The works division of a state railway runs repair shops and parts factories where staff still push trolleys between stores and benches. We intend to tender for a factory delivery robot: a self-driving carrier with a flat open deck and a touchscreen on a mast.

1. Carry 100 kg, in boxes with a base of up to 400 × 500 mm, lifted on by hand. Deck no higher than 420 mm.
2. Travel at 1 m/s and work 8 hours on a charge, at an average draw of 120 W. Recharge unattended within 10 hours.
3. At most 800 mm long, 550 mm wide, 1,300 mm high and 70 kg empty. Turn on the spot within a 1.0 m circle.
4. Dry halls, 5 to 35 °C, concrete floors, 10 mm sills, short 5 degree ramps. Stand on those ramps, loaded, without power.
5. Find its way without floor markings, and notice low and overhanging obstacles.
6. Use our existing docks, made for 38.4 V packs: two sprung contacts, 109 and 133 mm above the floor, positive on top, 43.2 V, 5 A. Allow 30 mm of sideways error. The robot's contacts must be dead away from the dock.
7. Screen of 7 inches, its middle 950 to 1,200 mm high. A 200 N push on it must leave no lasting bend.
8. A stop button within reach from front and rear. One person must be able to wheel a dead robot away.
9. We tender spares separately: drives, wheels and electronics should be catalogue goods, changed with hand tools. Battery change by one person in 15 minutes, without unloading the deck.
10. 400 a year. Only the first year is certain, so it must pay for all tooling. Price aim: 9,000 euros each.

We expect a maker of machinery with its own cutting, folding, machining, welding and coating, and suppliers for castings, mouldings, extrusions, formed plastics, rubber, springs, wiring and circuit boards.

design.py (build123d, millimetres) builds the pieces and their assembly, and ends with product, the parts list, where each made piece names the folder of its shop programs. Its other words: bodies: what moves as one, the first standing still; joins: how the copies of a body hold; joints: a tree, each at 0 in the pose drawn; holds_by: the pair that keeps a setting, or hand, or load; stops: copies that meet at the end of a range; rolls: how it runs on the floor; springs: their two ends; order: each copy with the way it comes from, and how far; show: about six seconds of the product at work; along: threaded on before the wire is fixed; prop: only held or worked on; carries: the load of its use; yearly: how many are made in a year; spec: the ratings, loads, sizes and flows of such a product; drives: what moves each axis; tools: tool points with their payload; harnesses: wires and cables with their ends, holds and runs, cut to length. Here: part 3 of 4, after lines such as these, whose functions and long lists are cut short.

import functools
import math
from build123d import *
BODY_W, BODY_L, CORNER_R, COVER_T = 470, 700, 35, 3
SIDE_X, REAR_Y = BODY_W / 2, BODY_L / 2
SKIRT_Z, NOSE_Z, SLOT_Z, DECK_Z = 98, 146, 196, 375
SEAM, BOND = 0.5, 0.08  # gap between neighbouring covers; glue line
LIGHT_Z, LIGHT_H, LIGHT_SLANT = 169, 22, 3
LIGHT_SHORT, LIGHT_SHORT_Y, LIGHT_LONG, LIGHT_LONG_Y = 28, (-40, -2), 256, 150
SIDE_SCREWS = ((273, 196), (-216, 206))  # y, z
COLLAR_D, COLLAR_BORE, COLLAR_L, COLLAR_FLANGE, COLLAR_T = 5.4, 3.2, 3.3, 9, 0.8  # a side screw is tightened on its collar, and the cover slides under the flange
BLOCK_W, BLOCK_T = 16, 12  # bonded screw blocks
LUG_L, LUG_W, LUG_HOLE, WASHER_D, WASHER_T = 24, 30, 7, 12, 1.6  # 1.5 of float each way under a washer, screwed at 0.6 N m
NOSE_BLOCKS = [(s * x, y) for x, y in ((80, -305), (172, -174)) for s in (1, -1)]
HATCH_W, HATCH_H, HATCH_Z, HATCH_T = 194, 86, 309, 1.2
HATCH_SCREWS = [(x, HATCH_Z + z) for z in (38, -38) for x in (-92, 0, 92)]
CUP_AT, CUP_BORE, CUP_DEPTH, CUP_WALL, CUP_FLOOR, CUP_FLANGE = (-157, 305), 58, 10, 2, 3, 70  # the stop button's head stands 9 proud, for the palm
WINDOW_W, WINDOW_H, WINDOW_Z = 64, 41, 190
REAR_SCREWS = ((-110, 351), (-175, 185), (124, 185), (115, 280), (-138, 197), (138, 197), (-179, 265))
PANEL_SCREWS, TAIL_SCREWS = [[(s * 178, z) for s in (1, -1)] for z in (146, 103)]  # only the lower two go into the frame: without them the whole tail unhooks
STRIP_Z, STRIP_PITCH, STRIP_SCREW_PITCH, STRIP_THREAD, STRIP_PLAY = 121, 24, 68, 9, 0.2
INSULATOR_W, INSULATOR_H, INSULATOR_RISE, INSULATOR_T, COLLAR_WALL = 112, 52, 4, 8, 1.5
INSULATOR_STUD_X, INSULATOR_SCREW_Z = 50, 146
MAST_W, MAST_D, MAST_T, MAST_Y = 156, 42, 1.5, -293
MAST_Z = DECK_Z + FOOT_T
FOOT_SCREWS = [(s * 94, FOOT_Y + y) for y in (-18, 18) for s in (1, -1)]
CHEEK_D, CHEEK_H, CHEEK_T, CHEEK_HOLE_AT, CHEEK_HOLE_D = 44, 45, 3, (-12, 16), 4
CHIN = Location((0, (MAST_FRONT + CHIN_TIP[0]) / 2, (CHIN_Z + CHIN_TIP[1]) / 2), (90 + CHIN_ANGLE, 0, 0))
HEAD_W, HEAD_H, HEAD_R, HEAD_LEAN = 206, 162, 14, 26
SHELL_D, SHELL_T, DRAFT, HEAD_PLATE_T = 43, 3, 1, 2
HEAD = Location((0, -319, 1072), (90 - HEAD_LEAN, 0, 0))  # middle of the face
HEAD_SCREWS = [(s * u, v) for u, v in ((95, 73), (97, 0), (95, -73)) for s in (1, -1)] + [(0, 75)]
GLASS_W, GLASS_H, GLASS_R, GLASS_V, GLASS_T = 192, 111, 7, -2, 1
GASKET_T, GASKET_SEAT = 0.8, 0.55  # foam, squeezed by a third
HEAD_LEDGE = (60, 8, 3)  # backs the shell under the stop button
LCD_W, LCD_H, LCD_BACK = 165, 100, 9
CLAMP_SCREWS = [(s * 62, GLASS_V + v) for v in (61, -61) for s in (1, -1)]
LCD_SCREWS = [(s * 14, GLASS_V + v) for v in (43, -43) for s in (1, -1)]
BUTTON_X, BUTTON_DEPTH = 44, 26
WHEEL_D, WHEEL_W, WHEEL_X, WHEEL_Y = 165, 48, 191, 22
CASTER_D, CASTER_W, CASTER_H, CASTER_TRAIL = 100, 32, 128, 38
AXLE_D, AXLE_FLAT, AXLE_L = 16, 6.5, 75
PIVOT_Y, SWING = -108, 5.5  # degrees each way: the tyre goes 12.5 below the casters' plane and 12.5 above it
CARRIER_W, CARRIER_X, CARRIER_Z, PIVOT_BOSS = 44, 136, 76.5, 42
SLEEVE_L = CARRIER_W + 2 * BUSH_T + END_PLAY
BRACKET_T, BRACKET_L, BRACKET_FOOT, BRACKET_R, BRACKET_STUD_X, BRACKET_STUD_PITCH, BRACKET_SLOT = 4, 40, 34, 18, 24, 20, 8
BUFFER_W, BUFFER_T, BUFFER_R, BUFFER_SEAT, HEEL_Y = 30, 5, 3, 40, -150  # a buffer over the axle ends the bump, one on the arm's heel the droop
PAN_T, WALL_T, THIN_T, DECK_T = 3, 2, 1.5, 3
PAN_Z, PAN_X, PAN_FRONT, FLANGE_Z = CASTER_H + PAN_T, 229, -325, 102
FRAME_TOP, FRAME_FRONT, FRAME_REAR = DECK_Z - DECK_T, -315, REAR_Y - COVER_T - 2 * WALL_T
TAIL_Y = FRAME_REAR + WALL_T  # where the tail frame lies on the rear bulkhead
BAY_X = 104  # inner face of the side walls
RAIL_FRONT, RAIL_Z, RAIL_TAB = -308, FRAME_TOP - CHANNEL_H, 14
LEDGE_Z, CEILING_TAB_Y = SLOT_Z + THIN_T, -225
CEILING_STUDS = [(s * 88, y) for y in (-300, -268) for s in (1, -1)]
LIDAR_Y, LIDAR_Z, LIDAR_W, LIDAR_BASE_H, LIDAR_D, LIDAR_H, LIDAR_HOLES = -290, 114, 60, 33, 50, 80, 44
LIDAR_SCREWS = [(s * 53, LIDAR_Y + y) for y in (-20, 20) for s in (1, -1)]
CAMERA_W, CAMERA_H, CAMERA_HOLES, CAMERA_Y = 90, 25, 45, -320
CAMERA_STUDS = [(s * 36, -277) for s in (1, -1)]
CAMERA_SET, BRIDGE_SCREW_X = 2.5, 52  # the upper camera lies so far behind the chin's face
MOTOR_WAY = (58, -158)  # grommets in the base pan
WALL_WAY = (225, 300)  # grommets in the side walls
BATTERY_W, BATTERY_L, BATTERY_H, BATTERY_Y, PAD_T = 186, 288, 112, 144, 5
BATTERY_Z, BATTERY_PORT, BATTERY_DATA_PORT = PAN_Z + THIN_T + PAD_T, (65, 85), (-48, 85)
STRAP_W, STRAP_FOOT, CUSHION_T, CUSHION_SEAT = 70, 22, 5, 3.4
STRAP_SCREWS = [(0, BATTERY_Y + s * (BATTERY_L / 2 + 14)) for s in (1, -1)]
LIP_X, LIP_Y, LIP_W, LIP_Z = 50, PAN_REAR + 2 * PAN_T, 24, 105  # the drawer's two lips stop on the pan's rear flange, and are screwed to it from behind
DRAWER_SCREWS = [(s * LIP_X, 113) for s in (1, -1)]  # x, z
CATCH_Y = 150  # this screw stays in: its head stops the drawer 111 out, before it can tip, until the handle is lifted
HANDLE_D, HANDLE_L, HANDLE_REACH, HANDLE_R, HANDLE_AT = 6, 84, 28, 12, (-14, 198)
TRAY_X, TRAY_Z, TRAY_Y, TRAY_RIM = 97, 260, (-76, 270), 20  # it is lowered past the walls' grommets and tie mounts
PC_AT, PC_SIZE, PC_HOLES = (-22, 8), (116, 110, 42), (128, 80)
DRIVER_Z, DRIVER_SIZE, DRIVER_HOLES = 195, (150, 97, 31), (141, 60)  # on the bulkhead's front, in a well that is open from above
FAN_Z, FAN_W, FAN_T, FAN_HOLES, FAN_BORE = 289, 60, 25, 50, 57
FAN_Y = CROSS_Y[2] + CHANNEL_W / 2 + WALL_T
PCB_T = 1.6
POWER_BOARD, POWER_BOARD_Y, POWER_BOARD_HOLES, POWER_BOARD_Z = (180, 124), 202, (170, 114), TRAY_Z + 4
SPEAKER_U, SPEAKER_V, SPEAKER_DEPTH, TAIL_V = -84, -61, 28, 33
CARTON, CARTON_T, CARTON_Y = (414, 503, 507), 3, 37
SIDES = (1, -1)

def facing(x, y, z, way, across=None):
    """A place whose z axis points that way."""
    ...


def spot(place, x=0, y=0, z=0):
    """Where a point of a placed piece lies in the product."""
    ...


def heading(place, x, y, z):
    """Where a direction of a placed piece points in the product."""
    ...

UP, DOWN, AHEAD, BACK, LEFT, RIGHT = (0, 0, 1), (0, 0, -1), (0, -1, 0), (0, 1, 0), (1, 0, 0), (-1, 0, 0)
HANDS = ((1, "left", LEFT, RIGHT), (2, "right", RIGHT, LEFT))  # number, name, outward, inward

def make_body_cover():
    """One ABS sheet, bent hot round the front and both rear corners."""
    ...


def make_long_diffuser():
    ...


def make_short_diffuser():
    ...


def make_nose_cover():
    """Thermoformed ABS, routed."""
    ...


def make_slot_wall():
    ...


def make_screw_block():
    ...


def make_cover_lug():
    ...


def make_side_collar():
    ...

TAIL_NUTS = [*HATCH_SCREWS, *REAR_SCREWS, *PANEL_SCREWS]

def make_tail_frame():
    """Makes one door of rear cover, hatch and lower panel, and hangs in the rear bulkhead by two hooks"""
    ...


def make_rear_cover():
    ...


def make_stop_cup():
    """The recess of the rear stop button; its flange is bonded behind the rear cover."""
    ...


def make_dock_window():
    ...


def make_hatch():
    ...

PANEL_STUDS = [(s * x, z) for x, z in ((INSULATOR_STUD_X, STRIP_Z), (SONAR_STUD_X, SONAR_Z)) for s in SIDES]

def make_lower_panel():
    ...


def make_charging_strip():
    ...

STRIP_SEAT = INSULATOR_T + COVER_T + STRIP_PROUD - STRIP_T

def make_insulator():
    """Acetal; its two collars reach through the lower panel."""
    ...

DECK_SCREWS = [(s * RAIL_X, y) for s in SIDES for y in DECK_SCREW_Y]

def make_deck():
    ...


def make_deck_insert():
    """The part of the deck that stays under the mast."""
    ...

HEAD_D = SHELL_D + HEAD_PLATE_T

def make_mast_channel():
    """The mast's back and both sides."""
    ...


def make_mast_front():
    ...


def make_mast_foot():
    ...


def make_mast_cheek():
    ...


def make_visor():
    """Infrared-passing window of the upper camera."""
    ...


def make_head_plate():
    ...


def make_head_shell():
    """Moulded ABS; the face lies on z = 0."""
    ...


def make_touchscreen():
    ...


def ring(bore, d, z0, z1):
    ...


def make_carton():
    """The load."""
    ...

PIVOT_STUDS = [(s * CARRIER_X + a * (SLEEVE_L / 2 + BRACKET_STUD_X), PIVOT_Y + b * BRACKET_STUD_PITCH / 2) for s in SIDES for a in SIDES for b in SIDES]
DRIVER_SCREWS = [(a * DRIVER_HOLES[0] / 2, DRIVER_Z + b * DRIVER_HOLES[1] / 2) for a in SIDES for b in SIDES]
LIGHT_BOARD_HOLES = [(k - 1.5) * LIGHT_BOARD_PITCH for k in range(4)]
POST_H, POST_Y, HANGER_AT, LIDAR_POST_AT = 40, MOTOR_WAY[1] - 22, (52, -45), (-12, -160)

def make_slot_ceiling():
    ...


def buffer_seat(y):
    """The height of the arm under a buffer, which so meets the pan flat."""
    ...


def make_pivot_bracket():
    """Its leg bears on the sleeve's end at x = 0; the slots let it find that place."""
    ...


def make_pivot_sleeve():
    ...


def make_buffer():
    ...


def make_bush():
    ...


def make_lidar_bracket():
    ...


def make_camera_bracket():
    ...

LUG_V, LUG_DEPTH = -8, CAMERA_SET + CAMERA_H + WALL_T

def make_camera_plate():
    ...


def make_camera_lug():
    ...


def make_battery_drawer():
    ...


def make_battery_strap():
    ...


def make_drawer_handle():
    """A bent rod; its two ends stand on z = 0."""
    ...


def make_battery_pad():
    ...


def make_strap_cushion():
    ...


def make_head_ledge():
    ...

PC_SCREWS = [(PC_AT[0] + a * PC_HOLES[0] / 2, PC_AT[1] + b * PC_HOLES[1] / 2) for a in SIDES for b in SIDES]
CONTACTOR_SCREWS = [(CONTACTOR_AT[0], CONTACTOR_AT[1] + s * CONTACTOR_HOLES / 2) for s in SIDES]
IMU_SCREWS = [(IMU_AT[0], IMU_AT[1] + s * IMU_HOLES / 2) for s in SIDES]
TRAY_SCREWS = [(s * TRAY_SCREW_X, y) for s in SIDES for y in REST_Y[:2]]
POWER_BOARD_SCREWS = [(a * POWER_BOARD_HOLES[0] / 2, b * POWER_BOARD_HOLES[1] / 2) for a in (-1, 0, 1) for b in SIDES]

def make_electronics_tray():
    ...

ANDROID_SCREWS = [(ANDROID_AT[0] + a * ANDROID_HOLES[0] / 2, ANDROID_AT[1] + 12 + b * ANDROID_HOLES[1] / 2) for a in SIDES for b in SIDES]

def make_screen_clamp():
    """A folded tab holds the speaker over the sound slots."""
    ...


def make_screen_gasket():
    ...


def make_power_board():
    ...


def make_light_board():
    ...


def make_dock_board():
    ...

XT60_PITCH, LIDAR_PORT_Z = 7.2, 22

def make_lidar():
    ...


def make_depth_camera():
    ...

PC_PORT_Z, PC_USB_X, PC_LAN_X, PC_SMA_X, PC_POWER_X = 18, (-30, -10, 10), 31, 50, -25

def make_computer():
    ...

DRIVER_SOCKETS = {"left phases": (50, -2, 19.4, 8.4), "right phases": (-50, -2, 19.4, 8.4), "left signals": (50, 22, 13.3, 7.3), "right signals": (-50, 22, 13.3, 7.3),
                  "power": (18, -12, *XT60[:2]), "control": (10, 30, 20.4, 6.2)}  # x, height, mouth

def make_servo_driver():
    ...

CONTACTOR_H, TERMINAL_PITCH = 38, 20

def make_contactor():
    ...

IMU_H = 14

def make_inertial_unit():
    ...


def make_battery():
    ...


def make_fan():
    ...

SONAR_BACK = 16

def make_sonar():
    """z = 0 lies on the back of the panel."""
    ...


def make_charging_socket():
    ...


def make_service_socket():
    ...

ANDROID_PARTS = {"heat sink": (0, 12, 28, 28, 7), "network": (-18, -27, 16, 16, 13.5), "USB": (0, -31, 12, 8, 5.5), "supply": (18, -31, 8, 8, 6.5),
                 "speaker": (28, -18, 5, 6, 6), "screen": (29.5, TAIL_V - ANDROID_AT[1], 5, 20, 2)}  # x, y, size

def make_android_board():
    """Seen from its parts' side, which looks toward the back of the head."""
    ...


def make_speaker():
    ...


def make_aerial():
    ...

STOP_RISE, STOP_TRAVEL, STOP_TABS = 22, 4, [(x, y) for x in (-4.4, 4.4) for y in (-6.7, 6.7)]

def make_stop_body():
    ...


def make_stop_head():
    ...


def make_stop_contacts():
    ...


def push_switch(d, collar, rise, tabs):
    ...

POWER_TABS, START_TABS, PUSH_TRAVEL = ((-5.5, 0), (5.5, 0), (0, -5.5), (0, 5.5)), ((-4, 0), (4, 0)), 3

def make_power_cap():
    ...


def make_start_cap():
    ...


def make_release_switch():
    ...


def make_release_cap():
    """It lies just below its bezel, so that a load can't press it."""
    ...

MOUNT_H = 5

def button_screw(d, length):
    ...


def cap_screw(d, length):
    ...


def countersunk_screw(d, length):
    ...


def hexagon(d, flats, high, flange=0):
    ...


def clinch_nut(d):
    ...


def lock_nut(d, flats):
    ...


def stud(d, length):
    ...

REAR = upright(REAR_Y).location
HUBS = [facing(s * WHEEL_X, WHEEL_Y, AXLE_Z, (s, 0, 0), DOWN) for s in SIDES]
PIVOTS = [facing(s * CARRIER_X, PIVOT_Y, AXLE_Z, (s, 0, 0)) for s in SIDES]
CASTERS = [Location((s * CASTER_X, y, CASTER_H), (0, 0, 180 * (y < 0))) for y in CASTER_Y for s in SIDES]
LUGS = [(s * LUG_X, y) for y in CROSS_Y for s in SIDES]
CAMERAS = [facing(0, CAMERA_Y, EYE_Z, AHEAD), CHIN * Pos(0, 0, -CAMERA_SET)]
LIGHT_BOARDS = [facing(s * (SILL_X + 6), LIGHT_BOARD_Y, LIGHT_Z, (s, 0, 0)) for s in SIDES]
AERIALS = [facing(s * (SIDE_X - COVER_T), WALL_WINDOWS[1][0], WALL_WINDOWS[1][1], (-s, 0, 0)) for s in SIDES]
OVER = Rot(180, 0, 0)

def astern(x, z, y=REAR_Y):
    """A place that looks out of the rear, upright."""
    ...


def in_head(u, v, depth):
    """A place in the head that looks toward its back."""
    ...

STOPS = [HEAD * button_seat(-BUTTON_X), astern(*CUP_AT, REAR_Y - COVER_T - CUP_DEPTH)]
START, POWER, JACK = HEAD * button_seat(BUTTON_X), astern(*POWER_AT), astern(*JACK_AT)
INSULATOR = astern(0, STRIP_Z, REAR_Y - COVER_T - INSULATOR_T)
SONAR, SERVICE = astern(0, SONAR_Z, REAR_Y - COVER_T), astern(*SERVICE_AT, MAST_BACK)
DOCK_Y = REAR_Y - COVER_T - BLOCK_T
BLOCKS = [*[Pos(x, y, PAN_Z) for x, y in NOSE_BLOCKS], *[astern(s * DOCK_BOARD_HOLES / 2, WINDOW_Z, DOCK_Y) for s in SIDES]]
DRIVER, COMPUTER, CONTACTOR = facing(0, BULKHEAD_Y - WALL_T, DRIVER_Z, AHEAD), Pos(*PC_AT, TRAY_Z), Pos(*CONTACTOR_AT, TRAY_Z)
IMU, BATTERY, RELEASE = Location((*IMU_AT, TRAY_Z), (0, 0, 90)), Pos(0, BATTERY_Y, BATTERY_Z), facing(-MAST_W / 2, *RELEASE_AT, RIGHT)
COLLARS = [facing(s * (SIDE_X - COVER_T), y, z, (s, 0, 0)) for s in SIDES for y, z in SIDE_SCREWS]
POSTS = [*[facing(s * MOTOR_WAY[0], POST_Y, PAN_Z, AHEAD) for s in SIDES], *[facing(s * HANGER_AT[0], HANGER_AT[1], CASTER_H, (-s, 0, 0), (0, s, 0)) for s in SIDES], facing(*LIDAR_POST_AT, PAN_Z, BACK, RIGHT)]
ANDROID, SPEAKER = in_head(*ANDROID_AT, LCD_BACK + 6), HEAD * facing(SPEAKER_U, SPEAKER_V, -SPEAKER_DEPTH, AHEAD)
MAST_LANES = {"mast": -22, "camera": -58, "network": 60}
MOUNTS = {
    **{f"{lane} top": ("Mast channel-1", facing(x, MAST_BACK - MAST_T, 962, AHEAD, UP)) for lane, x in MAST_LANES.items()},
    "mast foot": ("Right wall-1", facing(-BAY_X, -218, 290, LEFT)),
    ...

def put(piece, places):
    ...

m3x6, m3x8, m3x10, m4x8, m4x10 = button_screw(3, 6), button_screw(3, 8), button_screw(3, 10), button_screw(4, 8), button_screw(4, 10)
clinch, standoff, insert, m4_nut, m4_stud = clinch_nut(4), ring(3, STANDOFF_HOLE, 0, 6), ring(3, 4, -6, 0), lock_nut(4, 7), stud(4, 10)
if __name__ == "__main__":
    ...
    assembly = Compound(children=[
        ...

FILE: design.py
        *put(make_buffer(), [Location((s * CARRIER_X, y, buffer_seat(y)), (slope, 0, 0)) for s in SIDES for y, slope in ((WHEEL_Y, -SWING), (HEEL_Y, SWING))]),  # Buffer
        *put(make_bush(), [pivot * side * Pos(0, 0, CARRIER_W / 2) for pivot in PIVOTS for side in (Pos(), OVER)]),  # Bush
        *put(make_pivot_sleeve(), [pivot * Pos(0, 0, -SLEEVE_L / 2) for pivot in PIVOTS]),  # Pivot sleeve
        *put(make_pivot_bracket(), [facing(s * (CARRIER_X + a * SLEEVE_L / 2), PIVOT_Y, 0, UP, (s * a, 0, 0)) for s in SIDES for a in SIDES]),  # Pivot bracket
        *put(cap_screw(10, 70), [pivot * Pos(0, 0, SLEEVE_L / 2 + BRACKET_T) for pivot in PIVOTS]),  # Pivot bolt
        *put(lock_nut(10, 16), [pivot * OVER * Pos(0, 0, SLEEVE_L / 2 + BRACKET_T) for pivot in PIVOTS]),  # Pivot nut
        *put(stud(6, 16), [facing(x, y, PAN_Z, DOWN) for x, y in PIVOT_STUDS]),  # Rocker stud
        *put(hexagon(6, 10, 6, 14.2), [facing(x, y, CASTER_H - BRACKET_T, DOWN) for x, y in PIVOT_STUDS]),  # Rocker nut

        Pos(0, 0, PAN_Z) * make_battery_drawer(),  # Battery drawer-1
        *put(make_battery_pad(), [Pos(s * 60, BATTERY_Y, BATTERY_Z - PAD_T) for s in SIDES]),  # Battery pad
        Pos(0, BATTERY_Y, BATTERY_Z + BATTERY_H + CUSHION_SEAT - CUSHION_T) * make_strap_cushion(),  # Strap cushion-1
        BATTERY * make_battery(),  # Battery-1
        Pos(0, BATTERY_Y, PAN_Z + THIN_T) * make_battery_strap(),  # Battery strap-1
        astern(*HANDLE_AT, BATTERY_Y + BATTERY_L / 2 + 1 + THIN_T) * make_drawer_handle(),  # Drawer handle-1
        *put(m4_stud, [Pos(x, y, PAN_Z) for x, y in STRAP_SCREWS]),  # Strap stud
        *put(m4_nut, [Pos(x, y, PAN_Z + 2 * THIN_T) for x, y in STRAP_SCREWS]),  # Strap nut
        Pos(0, CATCH_Y, PAN_Z + THIN_T) * clinch_nut(3),  # Catch nut-1
        *put(m4x10, [astern(x, z, LIP_Y + THIN_T) for x, z in DRAWER_SCREWS]),  # Drawer screw
        facing(0, CATCH_Y, PAN_Z, DOWN) * button_screw(3, 5),  # Catch screw-1

        DRIVER * make_servo_driver(),  # Servo driver-1
        *put(m4x10, [DRIVER * Pos(x, z - DRIVER_Z, 4) for x, z in DRIVER_SCREWS]),  # Driver screw
        IMU * make_inertial_unit(),  # Inertial unit-1
        *put(m3x6, [Pos(x, y, TRAY_Z + 2) for x, y in IMU_SCREWS]),  # Inertial screw
        *put(clinch_nut(3), [facing(x, y, TRAY_Z - WALL_T, DOWN) for x, y in IMU_SCREWS]),  # Inertial nut
        facing(0, FAN_Y + FAN_T, FAN_Z, AHEAD) * make_fan(),  # Fan-1
        *put(button_screw(4.8, 9.5), [facing(a * FAN_HOLES / 2, FAN_Y - WALL_T, FAN_Z + b * FAN_HOLES / 2, AHEAD) for a in SIDES for b in SIDES]),  # Fan screw
        make_electronics_tray(),  # Electronics tray-1
        *put(clinch, [facing(x, y, TRAY_Z - 2 * WALL_T, DOWN) for x, y in TRAY_SCREWS]),  # Tray nut
        *put(m4x8, [Pos(x, y, TRAY_Z) for x, y in TRAY_SCREWS]),  # Tray screw
        COMPUTER * make_computer(),  # Computer-1
        CONTACTOR * make_contactor(),  # Contactor-1
        *put(m4x8, [CONTACTOR * Pos(0, s * TERMINAL_PITCH / 2, CONTACTOR_H) for s in SIDES]),  # Terminal screw
        *put(clinch, [facing(x, y, TRAY_Z - WALL_T, DOWN) for x, y in PC_SCREWS + CONTACTOR_SCREWS]),  # Unit nut
        *put(m4x8, [Pos(x, y, TRAY_Z + 2) for x, y in PC_SCREWS + CONTACTOR_SCREWS]),  # Unit screw
        Pos(0, POWER_BOARD_Y, POWER_BOARD_Z) * make_power_board(),  # Power board-1
        *put(standoff, [Pos(x, POWER_BOARD_Y + y, TRAY_Z - WALL_T) for x, y in POWER_BOARD_SCREWS]),  # Board standoff
        *put(m3x6, [Pos(x, POWER_BOARD_Y + y, POWER_BOARD_Z + PCB_T) for x, y in POWER_BOARD_SCREWS]),  # Board screw
        *put(make_light_board(), LIGHT_BOARDS),  # Light board
        *put(m3x6, [board * Pos(x, 0, PCB_T) for board in LIGHT_BOARDS for x in LIGHT_BOARD_HOLES]),  # Light screw

        Pos(0, 0, SLOT_Z) * make_slot_ceiling(),  # Slot ceiling-1
        *put(m4_stud, [Pos(x, y, SLOT_Z) for x, y in CEILING_STUDS + CAMERA_STUDS]),  # Ceiling stud
        *put(m4_nut, [Pos(x, y, LEDGE_Z + WALL_T) for x, y in CEILING_STUDS + CAMERA_STUDS]),  # Ceiling nut

        *put(clinch_nut(3), [facing(s * (SIDE_X - COVER_T - THIN_T), *SIDE_SCREWS[1], (-s, 0, 0)) for s in SIDES]),  # Side nut
        make_camera_bracket(),  # Camera bracket-1
        *put(make_depth_camera(), CAMERAS),  # Depth camera
        *put(m3x6, [camera * Pos(s * CAMERA_HOLES / 2, 0, -CAMERA_H - WALL_T) * OVER for camera in CAMERAS for s in SIDES]),  # Camera screw
        Pos(0, LIDAR_Y, CASTER_H) * make_lidar_bracket(),  # Lidar bracket-1
        Pos(0, LIDAR_Y, LIDAR_Z) * make_lidar(),  # Lidar-1
        *put(m3x8, [facing(a * LIDAR_HOLES / 2, LIDAR_Y + b * LIDAR_HOLES / 2, LIDAR_Z - WALL_T, DOWN) for a in SIDES for b in SIDES]),  # Lidar screw
        *put(m4x8, [facing(x, y, CASTER_H - WALL_T, DOWN) for x, y in LIDAR_SCREWS]),  # Bracket screw

        make_nose_cover(),  # Nose cover-1
        Pos(0, 0, NOSE_Z + BOND) * make_slot_wall(),  # Slot wall-1
        *put(make_screw_block(), BLOCKS),  # Screw block
        *put(insert, [block * OVER for block in BLOCKS]),  # Block insert
        *put(m3x8, [facing(x, y, CASTER_H, DOWN) for x, y in NOSE_BLOCKS]),  # Nose screw
        make_body_cover(),  # Body cover-1
        *put(make_cover_lug(), [Pos(x, y, RAIL_Z) for x, y in LUGS]),  # Cover lug
        *put(ring(4.3, WASHER_D, 0, WASHER_T), [Pos(x, y, RAIL_Z + BLOCK_T) for x, y in LUGS]),  # Lug washer
        *put(button_screw(4, 20), [Pos(x, y, RAIL_Z + BLOCK_T + WASHER_T) for x, y in LUGS]),  # Lug screw
        *put(make_side_collar(), COLLARS),  # Side collar
        *put(m3x10, [collar * Pos(0, 0, COLLAR_L + COLLAR_T) for collar in COLLARS]),  # Side screw
        *put(make_long_diffuser(), [facing(x, LIGHT_LONG_Y, LIGHT_Z, LEFT) for x in (SIDE_X - COVER_T, -SIDE_X)]),  # Long diffuser
        *put(make_short_diffuser(), [facing(x, y, LIGHT_Z, LEFT) for x in (SIDE_X - COVER_T, -SIDE_X) for y in LIGHT_SHORT_Y]),  # Short diffuser
        *put(make_aerial(), AERIALS),  # Aerial
        Pos(0, 0, FRAME_TOP) * make_deck(),  # Deck-1
        Pos(0, 0, FRAME_TOP) * make_deck_insert(),  # Deck insert-1
        *put(countersunk_screw(4, 10), [Pos(x, y, DECK_Z) for x, y in DECK_SCREWS]),  # Deck screw

        make_tail_frame(),  # Tail frame-1
        *put(clinch_nut(3), [facing(x, TAIL_Y, z, AHEAD) for x, z in TAIL_NUTS]),  # Rear nut
        *put(m3x10, [astern(x, z) for x, z in TAIL_SCREWS]),  # Tail screw
        REAR * make_rear_cover(),  # Rear cover-1
        *put(m3x8, [astern(x, z) for x, z in REAR_SCREWS]),  # Rear screw
        astern(*CUP_AT, REAR_Y - COVER_T) * OVER * make_stop_cup(),  # Stop cup-1
        REAR * Pos(0, WINDOW_Z) * make_dock_window(),  # Dock window-1
        astern(0, WINDOW_Z, DOCK_Y - PCB_T) * make_dock_board(),  # Dock board-1
        *put(m3x6, [block * Pos(0, 0, -PCB_T) * OVER for block in BLOCKS[4:]]),  # Dock screw
        REAR * Pos(0, 0, -HATCH_T) * make_hatch(),  # Hatch-1
        *put(m3x8, [astern(x, z, REAR_Y + HATCH_T) for x, z in HATCH_SCREWS]),  # Hatch screw
        REAR * make_lower_panel(),  # Lower panel-1
        *put(m3x8, [astern(x, z) for x, z in PANEL_SCREWS]),  # Panel screw
        astern(0, INSULATOR_SCREW_Z) * m3x10,  # Insulator screw-1
        *put(stud(3, 18), [REAR * Pos(x, z) for x, z in PANEL_STUDS]),  # Panel stud
        *put(lock_nut(3, 5.5), [REAR * Pos(x, z, COVER_T + INSULATOR_T) for x, z in PANEL_STUDS]),  # Panel nut
        INSULATOR * make_insulator(),  # Insulator-1
        *put(make_charging_strip(), [INSULATOR * Pos(0, s * STRIP_PITCH / 2, STRIP_SEAT) for s in SIDES]),  # Charging strip
        *put(m4x8, [INSULATOR * Pos(a * STRIP_SCREW_PITCH / 2, s * STRIP_PITCH / 2) * OVER for s in SIDES for a in SIDES]),  # Strip screw
        *put(button_screw(4, 6), [INSULATOR * Pos(0, s * STRIP_PITCH / 2, STRIP_SEAT) * OVER for s in SIDES]),  # Contact screw
        SONAR * make_sonar(),  # Sonar-1
        JACK * make_charging_socket(),  # Charging socket-1
        JACK * Pos(0, 0, -COVER_T) * OVER * hexagon(11, 14, 2),  # Socket nut-1
        POWER * push_switch(22, 26, 2.2, POWER_TABS),  # Power switch-1
        POWER * make_power_cap(),  # Power cap-1
        POWER * Pos(0, 0, -COVER_T) * OVER * hexagon(22, 25, 3),  # Power nut-1
        *put(make_stop_body(), STOPS),  # Stop body
        *put(make_stop_head(), STOPS),  # Stop head
        *put(make_stop_contacts(), STOPS),  # Stop contacts
        *put(ring(16, 20, 0, 4), [stop * Pos(0, 0, -t) * OVER for stop, t in zip(STOPS, (SHELL_T, CUP_FLOOR))]),  # Stop ring

        Pos(0, 0, DECK_Z) * make_mast_foot(),  # Mast foot-1
        make_mast_channel(),  # Mast channel-1
        make_mast_front(),  # Mast front-1
        *put(make_mast_cheek(), [facing(x, MAST_Y, MAST_Z, LEFT) for x in (MAST_W / 2, -MAST_W / 2 - CHEEK_T)]),  # Mast cheek
        *put(countersunk_screw(6, 16), [Pos(x, y, MAST_Z) for x, y in FOOT_SCREWS]),  # Foot screw
        SERVICE * make_service_socket(),  # Service socket-1
        RELEASE * make_release_switch(),  # Release switch-1
        RELEASE * make_release_cap(),  # Release cap-1
        *put(make_camera_lug(), [CHIN * Location((0, LUG_V, 0), (0, 0, turn)) for turn in (0, 180)]),  # Camera lug
        *put(clinch_nut(3), [CHIN * Pos(s * BRIDGE_SCREW_X, LUG_V, -LUG_DEPTH - THIN_T) * OVER for s in SIDES]),  # Chin nut
        CHIN * Pos(0, 0, -LUG_DEPTH) * make_camera_plate(),  # Camera plate-1
        *put(m3x6, [CHIN * Pos(s * BRIDGE_SCREW_X, LUG_V, WALL_T - LUG_DEPTH) for s in SIDES]),  # Chin screw
        CHIN * make_visor(),  # Visor-1
        HEAD * Pos(0, 0, -HEAD_D) * make_head_plate(),  # Head plate-1
        HEAD * Pos(-BUTTON_X, (HEAD_H - HEAD_LEDGE[1]) / 2 - SHELL_T - 0.2, -SHELL_D) * make_head_ledge(),  # Head ledge-1
        HEAD * make_head_shell(),  # Head shell-1
        *put(insert, [*[in_head(u, v, SHELL_D) for u, v in HEAD_SCREWS], *[in_head(u, v, LCD_BACK) for u, v in CLAMP_SCREWS]]),  # Head insert
        *put(m3x8, [in_head(u, v, HEAD_D) for u, v in HEAD_SCREWS]),  # Head screw
        HEAD * Pos(0, GLASS_V, -GLASS_T - GASKET_SEAT) * make_screen_gasket(),  # Screen gasket-1
        HEAD * make_touchscreen(),  # Touchscreen-1
        HEAD * Pos(0, 0, -LCD_BACK - THIN_T) * make_screen_clamp(),  # Screen clamp-1
        *put(m3x6, [in_head(u, v, LCD_BACK + THIN_T) for u, v in CLAMP_SCREWS + LCD_SCREWS]),  # Screen screw
        *put(standoff, [in_head(u, v, LCD_BACK) for u, v in ANDROID_SCREWS]),  # Android standoff
        ANDROID * make_android_board(),  # Android board-1
        *put(m3x6, [in_head(u, v, LCD_BACK + 6 + PCB_T) for u, v in ANDROID_SCREWS]),  # Android screw
        SPEAKER * make_speaker(),  # Speaker-1
        START * push_switch(19, 22, 5, START_TABS),  # Start switch-1
        START * make_start_cap(),  # Start cap-1
        START * Pos(0, 0, -SHELL_T) * OVER * hexagon(19, 22, 3),  # Start nut-1

        Pos(0, CARTON_Y, DECK_Z) * make_carton(),  # Carton-1
    ])


# ---- Wiring
# Rails: 38.4 V from the battery, 20 A fuse, through the contactor to the servo driver (10 A rated, 20 A peak); 38.4 V, 3 A fuse, through the power switch to the brakes (0.5 A),
# the driver's precharge and two converters of 12 V 3 A, one for the computer and one for the rest; from the latter 5 V 0.5 A and 3.3 V 0.3 A.
# Brakes, head, lights with fan, and the stop circuit each have a resettable fuse. Charge: 43.2 V 5 A from strips or socket, each through its own diode, 7.5 A fuse.
# Hub motors, Hall sensors and encoders: servo driver, by the motor leads. Servo driver (CAN, enable, brake request), brakes and inertial unit: power board, by the control harness. Computer: power board, by RS-232.
# The battery reports charge, current and temperature on CAN. Its standby output (38.4 V, 1 A) stays on when the main output has cut out, and feeds only the release button on the mast:
# while that is held the brakes are lifted, whatever power switch, stops and controller do, and the robot can be wheeled away. It can't feed the drive.
# With the pack flat or out, a hand-held 36 V battery from the box does the same: it has the pack's two plugs, wired for GND and STANDBY only.
# Lidar and cameras: computer, by USB. Screen, speaker and service socket: Android board, which reaches the computer by the network cable.
# Sonar, dock board, start button, lights, fan and contactor coil: power board. Both stop buttons lie in series, on two channels: one cuts the contactor's coil and the brakes' supply, the other the driver's enable.

def end(on, by, place, at, out, row=None, **more):
    """A harness's end, given in the frame of the piece that it lies on."""
    return {"on": on, "by": by, "at": spot(place, *at), "out": heading(place, *out), **({"row": heading(place, *row)} if row else {}), **more}


def header(ref):
    return {"board": "Power board-1", "ref": ref}


def tie(name, d):
    """A tie round a bundle d across, on a mount."""
    place = MOUNTS[name][1]
    return {name: {"tie": f"Tie mount-{list(MOUNTS).index(name) + 1}", "at": spot(place, 0, 0, MOUNT_H + d / 2 + 0.1), "along": heading(place, *LEFT)}}


def post_tie(n, d, along):
    """A tie round a bundle d across, on a post."""
    return {"tie": f"Tie post-{n}", "at": spot(POSTS[n - 1], 0, POST_H - 10, -d / 2 - 0.1), "along": along}


def plug_pair(on, by, at, out, row, first, second, **more):
    """Both halves of an inline plug; first and second name them, and the first one's wires leave along out."""
    return [{"on": on, "by": by, "at": at, "out": [s * v for v in out], "row": row, "mates": other, **more} for s, other in ((1, second), (-1, first))]


def wall_plug(mount, by, first, second, **more):
    """A plug pair that is tied to a mount on a side wall."""
    hold = tie(mount, 10)[mount]
    return plug_pair(hold["tie"], by, hold["at"], AHEAD, UP, first, second, **more)


def at_battery(by, port):
    return end("Battery-1", by, BATTERY, (port[0], BATTERY_L / 2, port[1]), BACK, RIGHT)


def tabs(on, place, spots, depth):
    """Insulated push-on terminals on a switch's tabs."""
    return end(on, "spade 2.8", place, (0, 0, -depth), DOWN, pins={str(k): spot(place, x, y, -depth) for k, (x, y) in enumerate(spots, 1)})


def on_base(point):
    """The mast is wired on the bench; this end or tie waits until it stands on the base."""
    return {**point, "after": "Foot screw-4"}


def base_tie(name, d):
    return {name: on_base(tie(name, d)[name])}


def down_mast(lane):
    """Where a lane's cable passes the mast's foot, and where it hangs inside."""
    return [[MAST_LANES[lane] / 2, MAST_Y, DECK_Z], [MAST_LANES[lane], MAST_Y + 8, 800]]


def at_driver(socket, by):
    x, z, *_ = DRIVER_SOCKETS[socket]
    return end("Servo driver-1", by, DRIVER, (x, z, DRIVER_SIZE[2]), UP, LEFT)


def at_computer(by, x, proud=0):
    return end("Computer-1", by, COMPUTER, (x, -PC_SIZE[1] / 2 - proud, PC_PORT_Z), AHEAD, LEFT)


def at_android(socket, by, out=AHEAD, row=LEFT):
    x, y, w, l, h = ANDROID_PARTS[socket]
    return end("Android board-1", by, ANDROID, (x + out[0] * w / 2, y + out[1] * l / 2, PCB_T + (1 + out[2]) * h / 2), out, row)


def straight(size, amps, *cores, start="a", first=1, to="b", onto=1):
    """Wires from one end's pins, from the first on, to another's, from pin onto on; a core is "net colour"."""
    return [[core.split()[0], f"{start}.{first + k}", f"{to}.{onto + k}", f"{size} {core.split()[1]}", amps] for k, core in enumerate(cores)]


def lead(name, after, a, b, way, holds=None, cover=None, **contents):
    """A harness with two ends."""
    run = ["a", *way, "b"]
    return {"name": name, "after": after, "ends": {"a": a, "b": b}, "holds": holds or {}, "runs": [{"via": run, "cover": cover} if cover else run], **contents}


def ready(kind, d, amps, **more):
    return [{"kind": kind, "d": d, "from": "a", "to": "b", "amps": amps, **more}]


MOTOR_LEAD_D, PHASE_AMPS = 8.5, 15  # all that the driver gives without end; rated torque takes 6 A, the peak 18 A for a second or two
MOTOR_CORES = (("ENCODER_5V", "red"), ("ENCODER_GND", "black"), ("HALL_U", "orange"), ("HALL_V", "brown"), ("HALL_W", "violet"), ("ENCODER_A", "white"), ("ENCODER_B", "grey"))
BRAKE_CORES, STOP_CORES = ("BRAKE yellow", "GND blue"), ("+12V_STOP red", "STOP_1B orange", "+12V_STOP red", "STOP_2B yellow")
SWITCH_CORES, SONAR_CORES = ("LOGIC red", "VSW orange", "+12V_AUX yellow", "GND black"), ("+5V red", "GND black", "TRIGGER white", "ECHO blue")
DOCK_CORES = ("+3V3 red", "GND black", "IR_LEFT white", "IR_RIGHT blue")
BRAKE_PLUGS = [wall_plug(f"{hand} brake", "JST SM 2", f"{hand.title()} motor lead.brake", f"Control harness.{hand}", keyed="either fits") for _, hand, *_ in HANDS]
STOP_PLUGS = plug_pair("Stop contacts-2", "JST SM 4", [CUP_AT[0], 316, CUP_AT[1] - 16], LEFT, BACK, "Rear stop lead.b", "Stop pigtail.a")
PANEL_PLUGS, CHARGE_PLUGS = wall_plug("right rear", "Micro-Fit 2x6", "Tail lead.b", "Panel harness.a"), wall_plug("left rear", "Mini-Fit 2x2", "Charge lead.b", "Charge harness.a")

HARNESSES = [
    *[{"name": f"{hand.title()} motor lead", "after": "Driver screw-4",
       "ends": {"a": end(f"Motor axle-{n}", "lead", HUBS[n - 1], (0, 0, -AXLE_L), DOWN), "brake": BRAKE_PLUGS[n - 1][0],
                **{name: {**at_driver(f"{hand} {socket}", by), "keyed": "each lead reaches its own side only"} for name, socket, by in (("b", "phases", "MR60"), ("signals", "signals", "Micro-Fit 2x4"))}},
       "holds": {"hanger": post_tie(n + 2, MOTOR_LEAD_D, AHEAD), "post": post_tie(n, MOTOR_LEAD_D, UP)},
       "runs": [["a", 115, "hanger", 170, [outward[0] * MOTOR_WAY[0], -120, 100], [outward[0] * MOTOR_WAY[0], MOTOR_WAY[1], PAN_Z], "post", 76, "b"], ["post", 100, "signals"], ["post", 90, "brake"]],
       "wires": straight("AWG14 PTFE", PHASE_AMPS, "U yellow", "V green", "W blue") + straight("AWG24 PTFE", 0.25, *BRAKE_CORES, first=11, to="brake"),
       "cables": [{"kind": "7x0.14 screened flex cable", "d": 5.2, "from": "a", "to": "signals", "cores": [[net, str(k + 3), str(k), colour, 0.05] for k, (net, colour) in enumerate(MOTOR_CORES, 1)]}]}
      for n, hand, outward, _ in HANDS],
    lead("Battery lead", "Drawer screw-2", header("J1"), at_battery("XT60", BATTERY_PORT), [170, [68, 280, 305], [66, 325, 255]], wires=straight("AWG12 silicone", 12, "GND black", "VBAT red")),
    lead("Battery data lead", "Drawer screw-2", header("J16"), at_battery("JST XH 3", BATTERY_DATA_PORT), [140, [-20, 285, 280], [-45, 303, 250]], cover="twisted",
         wires=straight("AWG24", 0.05, "CANH yellow", "CANL green") + straight("AWG24", 0.5, "STANDBY red", first=3, onto=3)),
    {"name": "Contactor lead", "after": "Terminal screw-2",
     "ends": {"a": header("J15"), **{name: end(f"Terminal screw-{n}", "ring M4", CONTACTOR, (0, s * TERMINAL_PITCH / 2, CONTACTOR_H), way, UP) for name, n, s, way in (("in", 1, 1, BACK), ("out", 2, -1, RIGHT))}},
     "runs": [["a", 84, "in"], ["a", 165, [30, 150, 312], [15, 100, 305], "out"]],
     "wires": [["DRIVE", "a.1", "in.1", "AWG12 silicone red", 10.5], ["DRIVE_ON", "a.2", "out.1", "AWG12 silicone orange", 10.5]]},
    lead("Drive supply", "Tray screw-4", header("J2"), at_driver("power", "XT60"), [90, "left middle", 149, "left front", 235, [80, -120, 280], [24, -155, 215]], {**tie("left middle", 9.2), **tie("left front", 9.2)},
         wires=straight("AWG12 silicone", 10.5, "GND black", "DRIVE_ON red")),
    lead("Coil lead", "Terminal screw-2", header("J11"), end("Contactor-1", "lead", CONTACTOR * Rot(0, 0, 45), (0, 18, 10), BACK), [60], wires=straight("AWG24", 0.25, "STOP_1C red", "COIL black")),
    {"name": "Control harness", "after": "Tray screw-4",
     "ends": {"a": header("J10"), "brakes": header("J17"), "b": at_driver("control", "JST XH 7"), "imu": end("Inertial unit-1", "JST PH 4", IMU, (0, 0, IMU_H), UP, LEFT), "left": BRAKE_PLUGS[0][1], "right": BRAKE_PLUGS[1][1]},
     "holds": {**tie("tray", 5.5), **tie("tray front", 5.5), "y": {"at": [20, -140, 262], "along": AHEAD}},
     "runs": [{"via": ["a", 65, "tray", 165, [45, 50, 272], [45, 0, 272], "tray front", 105, "y"], "cover": "twisted"}, {"via": ["y", 55, "b"], "cover": "twisted"},
              ["brakes", 85, "tray"], ["tray", 105, "imu"], ["y", 115, "left"], ["y", 165, "right"]],
     "wires": straight("AWG26", 0.05, "CANH yellow", "CANL green", "GND black", "ENABLE orange", "GND black", "LIFT violet", "GND black")
     + straight("AWG26", 0.05, "+5V red", "GND black", "IMU_RX white", "IMU_TX blue", first=8, to="imu")
     + straight("AWG24", 0.25, *BRAKE_CORES, start="brakes", to="left") + straight("AWG24", 0.25, *BRAKE_CORES, start="brakes", first=3, to="right")},
    lead("Computer lead", "Terminal screw-2", header("J12"), end("Computer-1", "Micro-Fit 2x3", COMPUTER, (PC_POWER_X, PC_SIZE[1] / 2, PC_PORT_Z), BACK, LEFT), [95],
         wires=straight("AWG22", 1.1, "+12V_PC red", "+12V_PC red", "PC_RX white", "GND black", "GND black", "PC_TX blue")),
    lead("Fan lead", "Tray screw-4", {**header("J6"), "keyed": "by its length"}, end("Fan-1", "lead", Pos(0, FAN_Y, FAN_Z), (-FAN_W / 2, FAN_T - 7, 0), RIGHT), [95], wires=straight("AWG24", 0.17, "+12V_AUX red", "FAN black")),
    *[lead(f"{hand.title()} light lead", "@ceiling", header(ref), {"board": f"Light board-{n}", "ref": "J1"}, [length, [outward[0] * BAY_X, WALL_WAY[0] - 4, WALL_WAY[1] - 4], f"{hand} light", 160], tie(f"{hand} light", 3),
           wires=straight("AWG24", 0.2, "+12V_AUX>+12V red", "LIGHT>GND black")) for (n, hand, outward, _), ref, length in zip(HANDS, ("J7", "J8"), (130, 95))],
    lead("Lidar cable", "Bracket screw-4", at_computer("USB-A", PC_USB_X[0]), end("Lidar-1", "USB-C", Pos(0, LIDAR_Y, LIDAR_Z), (0, LIDAR_W / 2, LIDAR_PORT_Z), BACK, LEFT),
         [175, "post", 53, "lidar", 40.5], {"post": post_tie(5, 3.5, DOWN), **tie("lidar", 3.5)}, cables=ready("USB cable", 3.5, 0.4)),
    lead("Lower camera cable", "Ceiling nut-4", at_computer("USB-A", PC_USB_X[1]), end("Depth camera-1", "USB-C", CAMERAS[0], (0, 0, -CAMERA_H), DOWN, LEFT), [185, "ceiling", 51], tie("ceiling", 3.5), cables=ready("USB cable", 3.5, 0.4)),
    lead("Upper camera cable", "Service socket-1", on_base(at_computer("USB-A", PC_USB_X[2])), end("Depth camera-2", "USB-C", CAMERAS[1], (0, 0, -CAMERA_H), DOWN, LEFT),
         [165, [-55, -135, 300], "camera foot", 752, [-70, -255, 305], *down_mast("camera"), "camera top", 105, [-50, -281, 1005], [-22, -281, 1015]], {**base_tie("camera foot", 4), **tie("camera top", 4)}, cables=ready("USB cable", 4, 0.4)),
    lead("Network cable", "Service socket-1", on_base(at_computer("RJ45", PC_LAN_X)), at_android("network", "RJ45"),
         [165, [55, -130, 300], "network foot", 752, [70, -255, 305], *down_mast("network"), "network top", 125, [62, -300, 995], [35, -300, 990]], {**base_tie("network foot", 3.8), **tie("network top", 3.8)},
         cables=ready("Cat6 slim patch cable", 3.8, 0.05)),
    {"name": "Mast harness", "after": "Service socket-1",
     "ends": {"a": on_base(header("J13")), "b": at_android("supply", "JST XH 2"), "stop": tabs("Stop contacts-1", STOPS[0], STOP_TABS, 29), "start": tabs("Start switch-1", START, START_TABS, 31),
              "release": tabs("Release switch-1", RELEASE, START_TABS, 15)},
     "holds": {**base_tie("right middle", 6), **base_tie("right front", 6), **base_tie("mast foot", 6), **tie("mast top", 6)},
     "runs": [{"via": ["a", 85, "right middle", 192, "right front", 122, "mast foot", 752, [-55, -280, 300], *down_mast("mast"), "mast top"], "cover": "braid"},
              ["mast top", 130, "b"], ["mast top", 215, [5, -298, 880], [-15, -298, 825], "release"],
              *[{"via": ["mast top", length, spot(HEAD, s * BUTTON_X, -20, -32), button], "cover": "twisted"} for button, s, length in (("stop", -1, 178), ("start", 1, 192))]],
     "wires": straight("AWG24", 0.6, "+12V_HEAD red", "GND black") + straight("AWG24", 0.25, "STOP_1B orange", "STOP_1C brown", "STOP_2B yellow", "ENABLE white", first=3, to="stop")
     + straight("AWG24", 0.01, "START green", "GND black", first=7, to="start") + straight("AWG24", 0.5, "STANDBY violet", "RELEASE grey", first=9, to="release")},
    lead("Service lead", "Foot screw-4", end("Service socket-1", "lead", SERVICE, (0, 0, -15), DOWN), at_android("USB", "JST PH 4"), [115], cover="twisted", wires=straight("AWG26", 0.5, "USB_5V red", "USB_DM white", "USB_DP green", "GND black")),
    lead("Speaker lead", "Android screw-4", end("Speaker-1", "lead", SPEAKER, (10, 0, 2), DOWN), at_android("speaker", "JST PH 2", UP, BACK), [95], wires=straight("AWG28", 0.5, "SPEAKER_P red", "SPEAKER_N black")),
    lead("Screen cable", "Android screw-4", end("Touchscreen-1", "FFC 30", HEAD, (6.5 - LCD_W / 2, TAIL_V, -LCD_BACK - 2), LEFT, BACK),
         at_android("screen", "FFC 30", LEFT, BACK), [47], cables=[{"kind": "FFC 30-way 0.5 pitch", "from": "a", "to": "b", "amps": 0.4}]),
    # The tail is wired on the bench. Its three plugs have slack enough to be parted while it is held 110 off.
    lead("Rear stop lead", "Drawer screw-2", header("J9"), STOP_PLUGS[0], [250, [-BAY_X, WALL_WAY[0] + 3, WALL_WAY[1] + 3], [-130, 190, 305], [-150, 215, 315], [-122, 270, 300]], cover="twisted", wires=straight("AWG24", 0.25, *STOP_CORES)),
    lead("Stop pigtail", "Stop contacts-2", STOP_PLUGS[1], tabs("Stop contacts-2", STOPS[1], STOP_TABS, 29), [70], wires=straight("AWG24", 0.25, *STOP_CORES)),
    {"name": "Tail lead", "after": "Tray screw-4", "ends": {"a": header("J4"), "dock": header("J5"), "b": PANEL_PLUGS[0]}, "runs": [["a", 60, "b"], ["dock", 105, "b"]],
     "wires": straight("AWG22", 1.2, *SWITCH_CORES) + straight("AWG26", 0.02, *SONAR_CORES, first=5, onto=5) + straight("AWG26", 0.01, *DOCK_CORES, start="dock", onto=9)},
    {"name": "Panel harness", "after": "Hatch screw-6",
     "ends": {"a": PANEL_PLUGS[1], "b": tabs("Power switch-1", POWER, POWER_TABS, 31), "sonar": end("Sonar-1", "JST GH 4", SONAR, (20, 6, -SONAR_BACK), DOWN, LEFT), "dock": {"board": "Dock board-1", "ref": "J1"}},
     "holds": tie("right tail", 6),
     "runs": [{"via": ["a", 180, [-45, 328, 245], "right tail"], "cover": "braid"}, ["right tail", 90, "b"], ["right tail", 135, [-45, 318, 125], "sonar"], ["right tail", 110, [-50, 322, 165], "dock"]],
     "wires": straight("AWG22", 1.2, *SWITCH_CORES) + straight("AWG26", 0.02, *SONAR_CORES, first=5, to="sonar") + straight("AWG26", 0.01, *DOCK_CORES, first=9, to="dock")},
    lead("Charge lead", "Tray screw-4", header("J3"), CHARGE_PLUGS[0], [85], wires=straight("AWG18", 5, "DOCK red", "GND black", "GND black", "JACK red")),
    {"name": "Charge harness", "after": "Hatch screw-6",
     "ends": {"a": CHARGE_PLUGS[1], "b": tabs("Charging socket-1", JACK, ((-2.5, 0), (2.5, 0)), 17),
              **{name: end(f"Contact screw-{n}", "ring M4", INSULATOR, (0, s * STRIP_PITCH / 2, STRIP_SEAT), RIGHT, DOWN) for name, n, s in (("plus", 1, 1), ("minus", 2, -1))}},
     "holds": tie("left tail", 6.4),
     "runs": [{"via": ["a", 180, [45, 335, 245], "left tail"], "cover": "braid"}, ["left tail", 85, "b"], ["left tail", 115, "plus"], ["left tail", 135, [50, 322, 115], "minus"]],
     "wires": [["DOCK", "a.1", "plus.1", "AWG18 red", 5], ["GND", "a.2", "minus.1", "AWG18 black", 5], *straight("AWG18", 5, "GND black", "JACK red", first=3)]},
    *[lead(f"{hand.title()} aerial lead", "Lug screw-6", end(f"Aerial-{n}", "lead", AERIALS[n - 1], (0, 0, 2.5), UP), at_computer("SMA", outward[0] * PC_SMA_X, 7),
           [175, [outward[0] * BAY_X, -140, 270], f"{hand} aerial", length], tie(f"{hand} aerial", 1.8), cables=ready("coax", 1.8, 0.05)) for (n, hand, outward, _), length in zip(HANDS, (90, 47))],
]


# ---- Product

def made(material, finish, *names):
    return {name: {"folder": name.lower().replace(" ", "_"), "material": material, "finish": finish} for name in names}


def unit(bought, *parts):
    """parts: name, material, finish, grams and any threads."""
    return {name: {"bought": bought, "material": material, "finish": finish, "grams": grams, **({"threads": threads} if threads else {})} for name, material, finish, grams, *threads in parts}


def standard(bought, *names, **more):
    return {name: {"bought": bought, **more} for name in names}


def thread(d, pitch, z0, z1, x=0, y=0, male=False):
    return {"male": male, "d": d, "pitch": pitch, "from": [x, y, z0], "to": [x, y, z1]}


def copies(name, last, first=1, step=1):
    return [f"{name}-{k}" for k in range(first, last + 1, step)]


def joined(how, host, *others):
    return [[other, host, how] for other in others]


def step(way, travel, *names):
    return {"put": list(names), "from": list(way), "travel": travel}


def group(name, first, *steps):
    return {"group": name, "steps": [{"put": [first]}, *steps]}


WHITE, GREY, DARK, ZINC, BLACK = "#f4f4f6 paint", "#4a4d52 paint", "#26282c paint", "zinc steel", "black plastic"
SHELL, GLOW = "#f4f4f6 plastic", "#86e8ff plastic"
FACE, NAPE, CROWN = heading(HEAD, 0, 0, 1), heading(HEAD, 0, 0, -1), heading(START, 0, 0, 1)
THROAT, GAZE = heading(START, 0, 0, -1), heading(CHIN, 0, 0, 1)
CORNERS = list(zip((1, 2, 3, 4), ("front left", "front right", "rear left", "rear right"), CASTERS))
BUTTONS = (("head stop", "Stop head-1", "Stop body-1", STOPS[0], STOP_TRAVEL), ("rear stop", "Stop head-2", "Stop body-2", STOPS[1], STOP_TRAVEL),
           ("start button", "Start cap-1", "Start switch-1", START, PUSH_TRAVEL), ("power button", "Power cap-1", "Power switch-1", POWER, PUSH_TRAVEL),
           ("release button", "Release cap-1", "Release switch-1", RELEASE, PUSH_TRAVEL))


def stator_parts(n):
    return [f"{name}-{n}" for name in ("Motor axle", "Stator", "Winding", "Encoder board", "Brake magnet", "Brake armature", "Brake plate", "Inboard bearing inner ring", "Outboard bearing inner ring")]


def rotor_parts(n):
    return [f"{name}-{n}" for name in ("Tyre", "Rotor shell", "Rotor magnets", "Rotor cover", "Encoder ring", "Brake disc", "Inboard bearing outer ring", "Outboard bearing outer ring")] + copies("Rotor screw", 6 * n, 6 * n - 5)


def own(n, name, count):
    """The copies of side n, where each side has count of them."""
    return copies(name, count * n, count * (n - 1) + 1)


def caster_parts(n):
    return [f"Caster {part}-{n}" for part in ("plate", "fork", "wheel")]


def past_fork(bolts, length):
    """A caster's bolts come up beside its fork."""
    return [{"put": [bolt for k, bolt in enumerate(bolts) if SIDES[k // 2 % 2] == s], "path": [[0, 0, -length - 1], [20 * s, 0, 0], [0, 0, -110]]} for s in SIDES]


def drive_unit(n, hand, outward, inward):
    return [group(f"{hand} drive", f"Carrier-{n}", step(outward, 20, f"Bush-{2 * n - 1}"), step(inward, 20, f"Bush-{2 * n}"), step(inward, 60, f"Pivot sleeve-{n}"),
                  step(outward, 20, f"Pivot bracket-{2 * n - 1}"), step(inward, 20, f"Pivot bracket-{2 * n}"), step(outward, 80, f"Pivot bolt-{n}"), step(inward, 25, f"Pivot nut-{n}"),
                  step(UP, 15, *own(n, "Buffer", 2), f"Spring seat-{2 * n - 1}"), step(UP, 25, f"Seat screw-{2 * n - 1}"), step(UP, 15, f"Wheel spring-{n}"),
                  step(outward, 60, *stator_parts(n), *rotor_parts(n)), step(DOWN, 20, f"Clamp plate-{n}"), step(DOWN, 30, *own(n, "Clamp screw", 4))),
            step(DOWN, 80, f"Spring seat-{2 * n}"), step(DOWN, 80, f"Seat screw-{2 * n}"), step(DOWN, 120, f"@{hand} drive"), step(DOWN, 15, *own(n, "Rocker nut", 4))]


def side_wall(n, hand, _, inward):
    rests = own(n, "Tray rest", 3)
    return [group(f"{hand} wall", f"{hand.title()} wall-1",
                  *[s for rest, nut in zip(rests, own(n, "Tray nut", 2)) for s in (group(rest.lower(), rest, step(DOWN, 20, nut)), step(inward, 20, f"@{rest.lower()}"))], step(inward, 20, rests[2])),
            step(UP, 230, f"@{hand} wall")]


def stuck_to(*hosts):
    return [step(heading(place, 0, 0, 1), 10, f"Tie mount-{k}") for k, (host, place) in enumerate(MOUNTS.values(), 1) if host in hosts]


product = {
    "name": "Factory delivery robot, 100 kg, with screen mast",
    "yearly": 400,

    "pieces": {
        **made("mild steel S235", GREY, "Left wall", "Right wall", "Front bulkhead", "Crossmember", "Deck rail", "Mast plate", "Wheel arch", "Sill", "Tray rest", "Drawer guide", "Drawer keeper", "Fan plate", "Tie post"),
        **made("mild steel S235", DARK, "Deck insert"),
        **made("mild steel S235", ZINC, "Drawer handle"),
        **made("mild steel S235", WHITE, "Mast cheek", "Head ledge"),
        **made("structural steel S355", GREY, "Base pan", "Nose rib", "Cross rib", "Rear bulkhead"),
        **made("structural steel S355", DARK, "Deck", "Pivot bracket"),
        **made("structural steel S355", WHITE, "Mast foot", "Head plate"),
        **made("structural steel S355", ZINC, "Clamp plate"),
        **made("steel DC01", WHITE, "Mast channel", "Mast front", "Camera lug", "Slot ceiling", "Hatch"),
        **made("steel DC01", ZINC, "Lidar bracket", "Camera bracket", "Camera plate", "Battery drawer", "Battery strap"),
        **made("aluminium 5052-H32", WHITE, "Lower panel"),
        **made("aluminium 5052-H32", "aluminium", "Electronics tray", "Screen clamp", "Tail frame"),
        **made("aluminium 6061-T6", "black anodised aluminium", "Carrier"),
        **made("spring steel", "blackened steel", "Wheel spring"),
        **made("free-cutting steel 11SMnPb30", WHITE, "Side collar"),
        **made("steel C45", "chrome", "Pivot sleeve"),
        **made("brass C360", "nickel", "Charging strip"),
        **made("acetal (POM)", "white plastic", "Insulator", "Spring seat"),
        **made("ABS", SHELL, "Body cover", "Nose cover", "Slot wall", "Rear cover", "Screw block", "Cover lug", "Cover pad", "Stop cup", "Head shell"),
        **made("acrylic", GLOW, "Long diffuser", "Short diffuser"),
        **made("acrylic", BLACK, "Dock window", "Visor"),
        **made("rubber", "black rubber", "Buffer", "Battery pad"),
        **made("foam", "black rubber", "Screen gasket", "Strap cushion"),
        **made("FR4", "green", "Power board", "Dock board"),
        **made("FR4", "white", "Light board"),
        **unit("hub servo motor 6.5 inch, 36 V 200 W, 5 N m rated, with 1024-line encoder and spring-applied brake 8 N m, 36 V 8 W",
               ("Motor axle", "steel", "steel", 170), ("Stator", "steel", "steel", 680), ("Winding", "copper", "copper", 330), ("Encoder board", "FR4", "green", 10), ("Encoder ring", "ferrite", BLACK, 22),
               ("Inboard bearing inner ring", "steel", "steel", 12), ("Inboard bearing outer ring", "steel", "steel", 27), ("Outboard bearing inner ring", "steel", "steel", 9), ("Outboard bearing outer ring", "steel", "steel", 21),
               ("Brake magnet", "steel", ZINC, 190), ("Brake armature", "steel", "steel", 113), ("Brake disc", "phenolic laminate", "#5a4632 plastic", 12), ("Brake plate", "steel", "steel", 113),
               ("Rotor magnets", "steel", "nickel", 380), ("Rotor shell", "aluminium", "black paint", 370), ("Rotor cover", "aluminium", "black paint", 110), ("Rotor screw", "steel", ZINC, 1), ("Tyre", "rubber", "black rubber", 500)),
        **unit("black plate castor, swivelling, crowned polyurethane wheel 100 x 32, 150 kg", ("Caster plate", "steel", "black paint", 295), ("Caster fork", "steel", "black paint", 304), ("Caster wheel", "TPU", "black rubber", 198)),
        **unit("flanged sintered bush 20 x 26 x 15, flange 32 x 3", ("Bush", "sintered bronze", "bronze", 28)),
        **unit("LiFePO4 battery pack 38.4 V 30 Ah with high-side protection board (BMS), thermistor, coulomb counter on CAN and a fused 1 A standby output", ("Battery", "PVC", "#1d5fb8 plastic", 10200)),
        **unit("dual hub servo driver 24-48 V, 15 A a channel, 30 A peak, CAN, quick-stop input, open-drain brake output 60 V", ("Servo driver", "aluminium", "black paint", 420)),
        **unit("fanless industrial computer 12 V 20 W, RS-232, Wi-Fi 2.4 and 5 GHz", ("Computer", "aluminium", "aluminium", 650)),
        **unit("DC contactor 50 A 60 V, coil 12 V 3 W", ("Contactor", "PBT-GF30 V0", BLACK, 120, *[thread(4, 0.7, CONTACTOR_H, CONTACTOR_H - 10, 0, s * TERMINAL_PITCH / 2) for s in SIDES])),
        **unit("six-axis inertial unit 5 V, serial", ("Inertial unit", "aluminium", "#c0281e paint", 25)),
        **unit("2D lidar 270 degrees, 25 m, 905 nm, USB-C 5 V 2 W", ("Lidar", "PC", BLACK, 160, *[thread(3, 0.5, 0, 8, a * LIDAR_HOLES / 2, b * LIDAR_HOLES / 2) for a in SIDES for b in SIDES])),
        **unit("depth camera 79 x 63 degrees, USB-C 5 V 2 W", ("Depth camera", "aluminium", BLACK, 75, *[thread(3, 0.5, -CAMERA_H, 6 - CAMERA_H, s * CAMERA_HOLES / 2) for s in SIDES])),
        **unit("capacitive touchscreen 7 inch, 1024 x 600, 2 W", ("Touchscreen", "glass", "#050506 plastic", 210, *[thread(3, 0.5, -LCD_BACK, 5.5 - LCD_BACK, u, v) for u, v in LCD_SCREWS])),
        **unit("Android single-board computer 12 V 5 W", ("Android board", "FR4", "green", 55)),
        **unit("small loudspeaker 28 x 5.5, 8 ohm, 2 W", ("Speaker", "steel", ZINC, 8)),
        **unit("ultrasonic range sensor, two probes, 5 V", ("Sonar", "ABS", BLACK, 30)),
        **unit("axial fan 60 x 60 x 25, 12 V 2 W", ("Fan", "PBT-GF30", BLACK, 64)),
        **unit("self-adhesive Wi-Fi aerial 2.4 and 5 GHz with coax lead", ("Aerial", "FR4", BLACK, 2)),
        **unit("emergency stop button 16 mm, low 30 mm head, twist release, 2 NC", ("Stop body", "PA6", "#c0141c plastic", 5, thread(16, 1, -9.5, -0.5, male=True)), ("Stop head", "PA6", "#d0141c plastic", 6),
               ("Stop ring", "PA6", "grey plastic", 1.5, thread(16, 1, 0, 4)), ("Stop contacts", "PA6", "grey plastic", 5)),
        **unit("panel push button 22 mm, latching, flush, 5 A at 48 V DC, lit 12 V, black bezel", ("Power switch", "aluminium", "black paint", 20, thread(22, 1, 0, -16, male=True)), ("Power cap", "stainless steel 304", "stainless steel", 5), ("Power nut", "brass", "nickel", 5, thread(22, 1, 0, 3))),
        **unit("panel push button 19 mm, momentary, green 24 mm cap, 5 A", ("Start switch", "aluminium", "#1c7a34 paint", 16, thread(19, 1, 0, -16, male=True)), ("Start cap", "PA6", "#1c8a3a plastic", 4), ("Start nut", "brass", "nickel", 4, thread(19, 1, 0, 3))),
        **unit("DC panel socket 5.5 x 2.5, 10 A, square bezel, M11", ("Charging socket", "PA6", BLACK, 5, thread(11, 1, 0, -10, male=True)), ("Socket nut", "brass", "nickel", 1, thread(11, 1, 0, 2))),
        **unit("snap-in USB-A panel socket with lead", ("Service socket", "PA6", BLACK, 4)),
        **unit("snap-in push button, hole 20, momentary, guarded, 3 A at 48 V DC", ("Release switch", "PA6", "white plastic", 4), ("Release cap", "PA6", "grey plastic", 1)),
        "Pan grommet": {"bought": "open cable grommet, hole 30, bore 24, sheet 3", "material": "rubber", "finish": "black rubber", "grams": 3.3},
        "Wall grommet": {"bought": "open cable grommet, hole 30, bore 24, sheet 2", "material": "rubber", "finish": "black rubber", "grams": 3},
        **unit("self-adhesive rubber edge strip 12 x 3, 200 long", ("Mast liner", "rubber", "black rubber", 8)),
        **unit("self-adhesive cable tie mount 19 x 19", ("Tie mount", "PA6", "white plastic", 1)),
        **unit("serrated flange nut M8, class 8, zinc plated, DIN 6923", ("Caster nut", "steel", ZINC, 7.9, thread(8, 1.25, 0, 8))),
        **unit("serrated flange nut M6, class 8, zinc plated, DIN 6923", ("Rocker nut", "steel", ZINC, 3.6, thread(6, 1, 0, 6))),
        **unit("floating self-clinching nut M4, 0.4 of float each way, zinc plated", ("Deck nut", "steel", ZINC, 2, thread(4, 0.7, -1.4, 3.3))),
        **unit("thick washer 4.3 x 12 x 1.6, zinc plated, DIN 7349", ("Lug washer", "steel", ZINC, 1.2)),
        # Screws go in with threadlocker, except at terminals, in locking nuts and next to ABS.
        **standard("ISO4017 M8x16", "Caster bolt"),
        **standard("ISO4762 M10x70", "Pivot bolt"),
        **standard("ISO4762 M8x25", "Clamp screw"),
        **standard("ISO7380 M4x20", "Lug screw", "Seat screw"),
        **standard("ISO7380 M4x10", "Driver screw", "Drawer screw"),
        **standard("ISO7380 M4x6", "Contact screw"),
        **standard("ISO7380 M4x8", "Tray screw", "Unit screw", "Terminal screw", "Bracket screw", "Strip screw"),
        **standard("ISO7380 M3x10", "Insulator screw", "Tail screw"),
        **standard("ISO7380 M3x10", "Side screw", finish=ZINC),
        **standard("ISO7380 M3x8", "Lidar screw", "Nose screw", "Panel screw"),
        **standard("ISO7380 M3x8", "Rear screw", "Hatch screw", "Head screw", finish=ZINC),
        **standard("ISO7380 M3x6", "Inertial screw", "Board screw", "Light screw", "Camera screw", "Dock screw", "Chin screw", "Screen screw", "Android screw"),
        **standard("ISO7380 M3x5", "Catch screw"),
        **standard("ISO10642 M4x10", "Deck screw"),
        **standard("ISO10642 M6x16", "Foot screw"),
        **standard("TAPPING 4.8x9.5", "Fan screw"),
        **standard("ISO7040 M10", "Pivot nut"),
        **standard("ISO10511 M4", "Strap nut", "Ceiling nut"),
        **standard("ISO10511 M3", "Panel nut"),
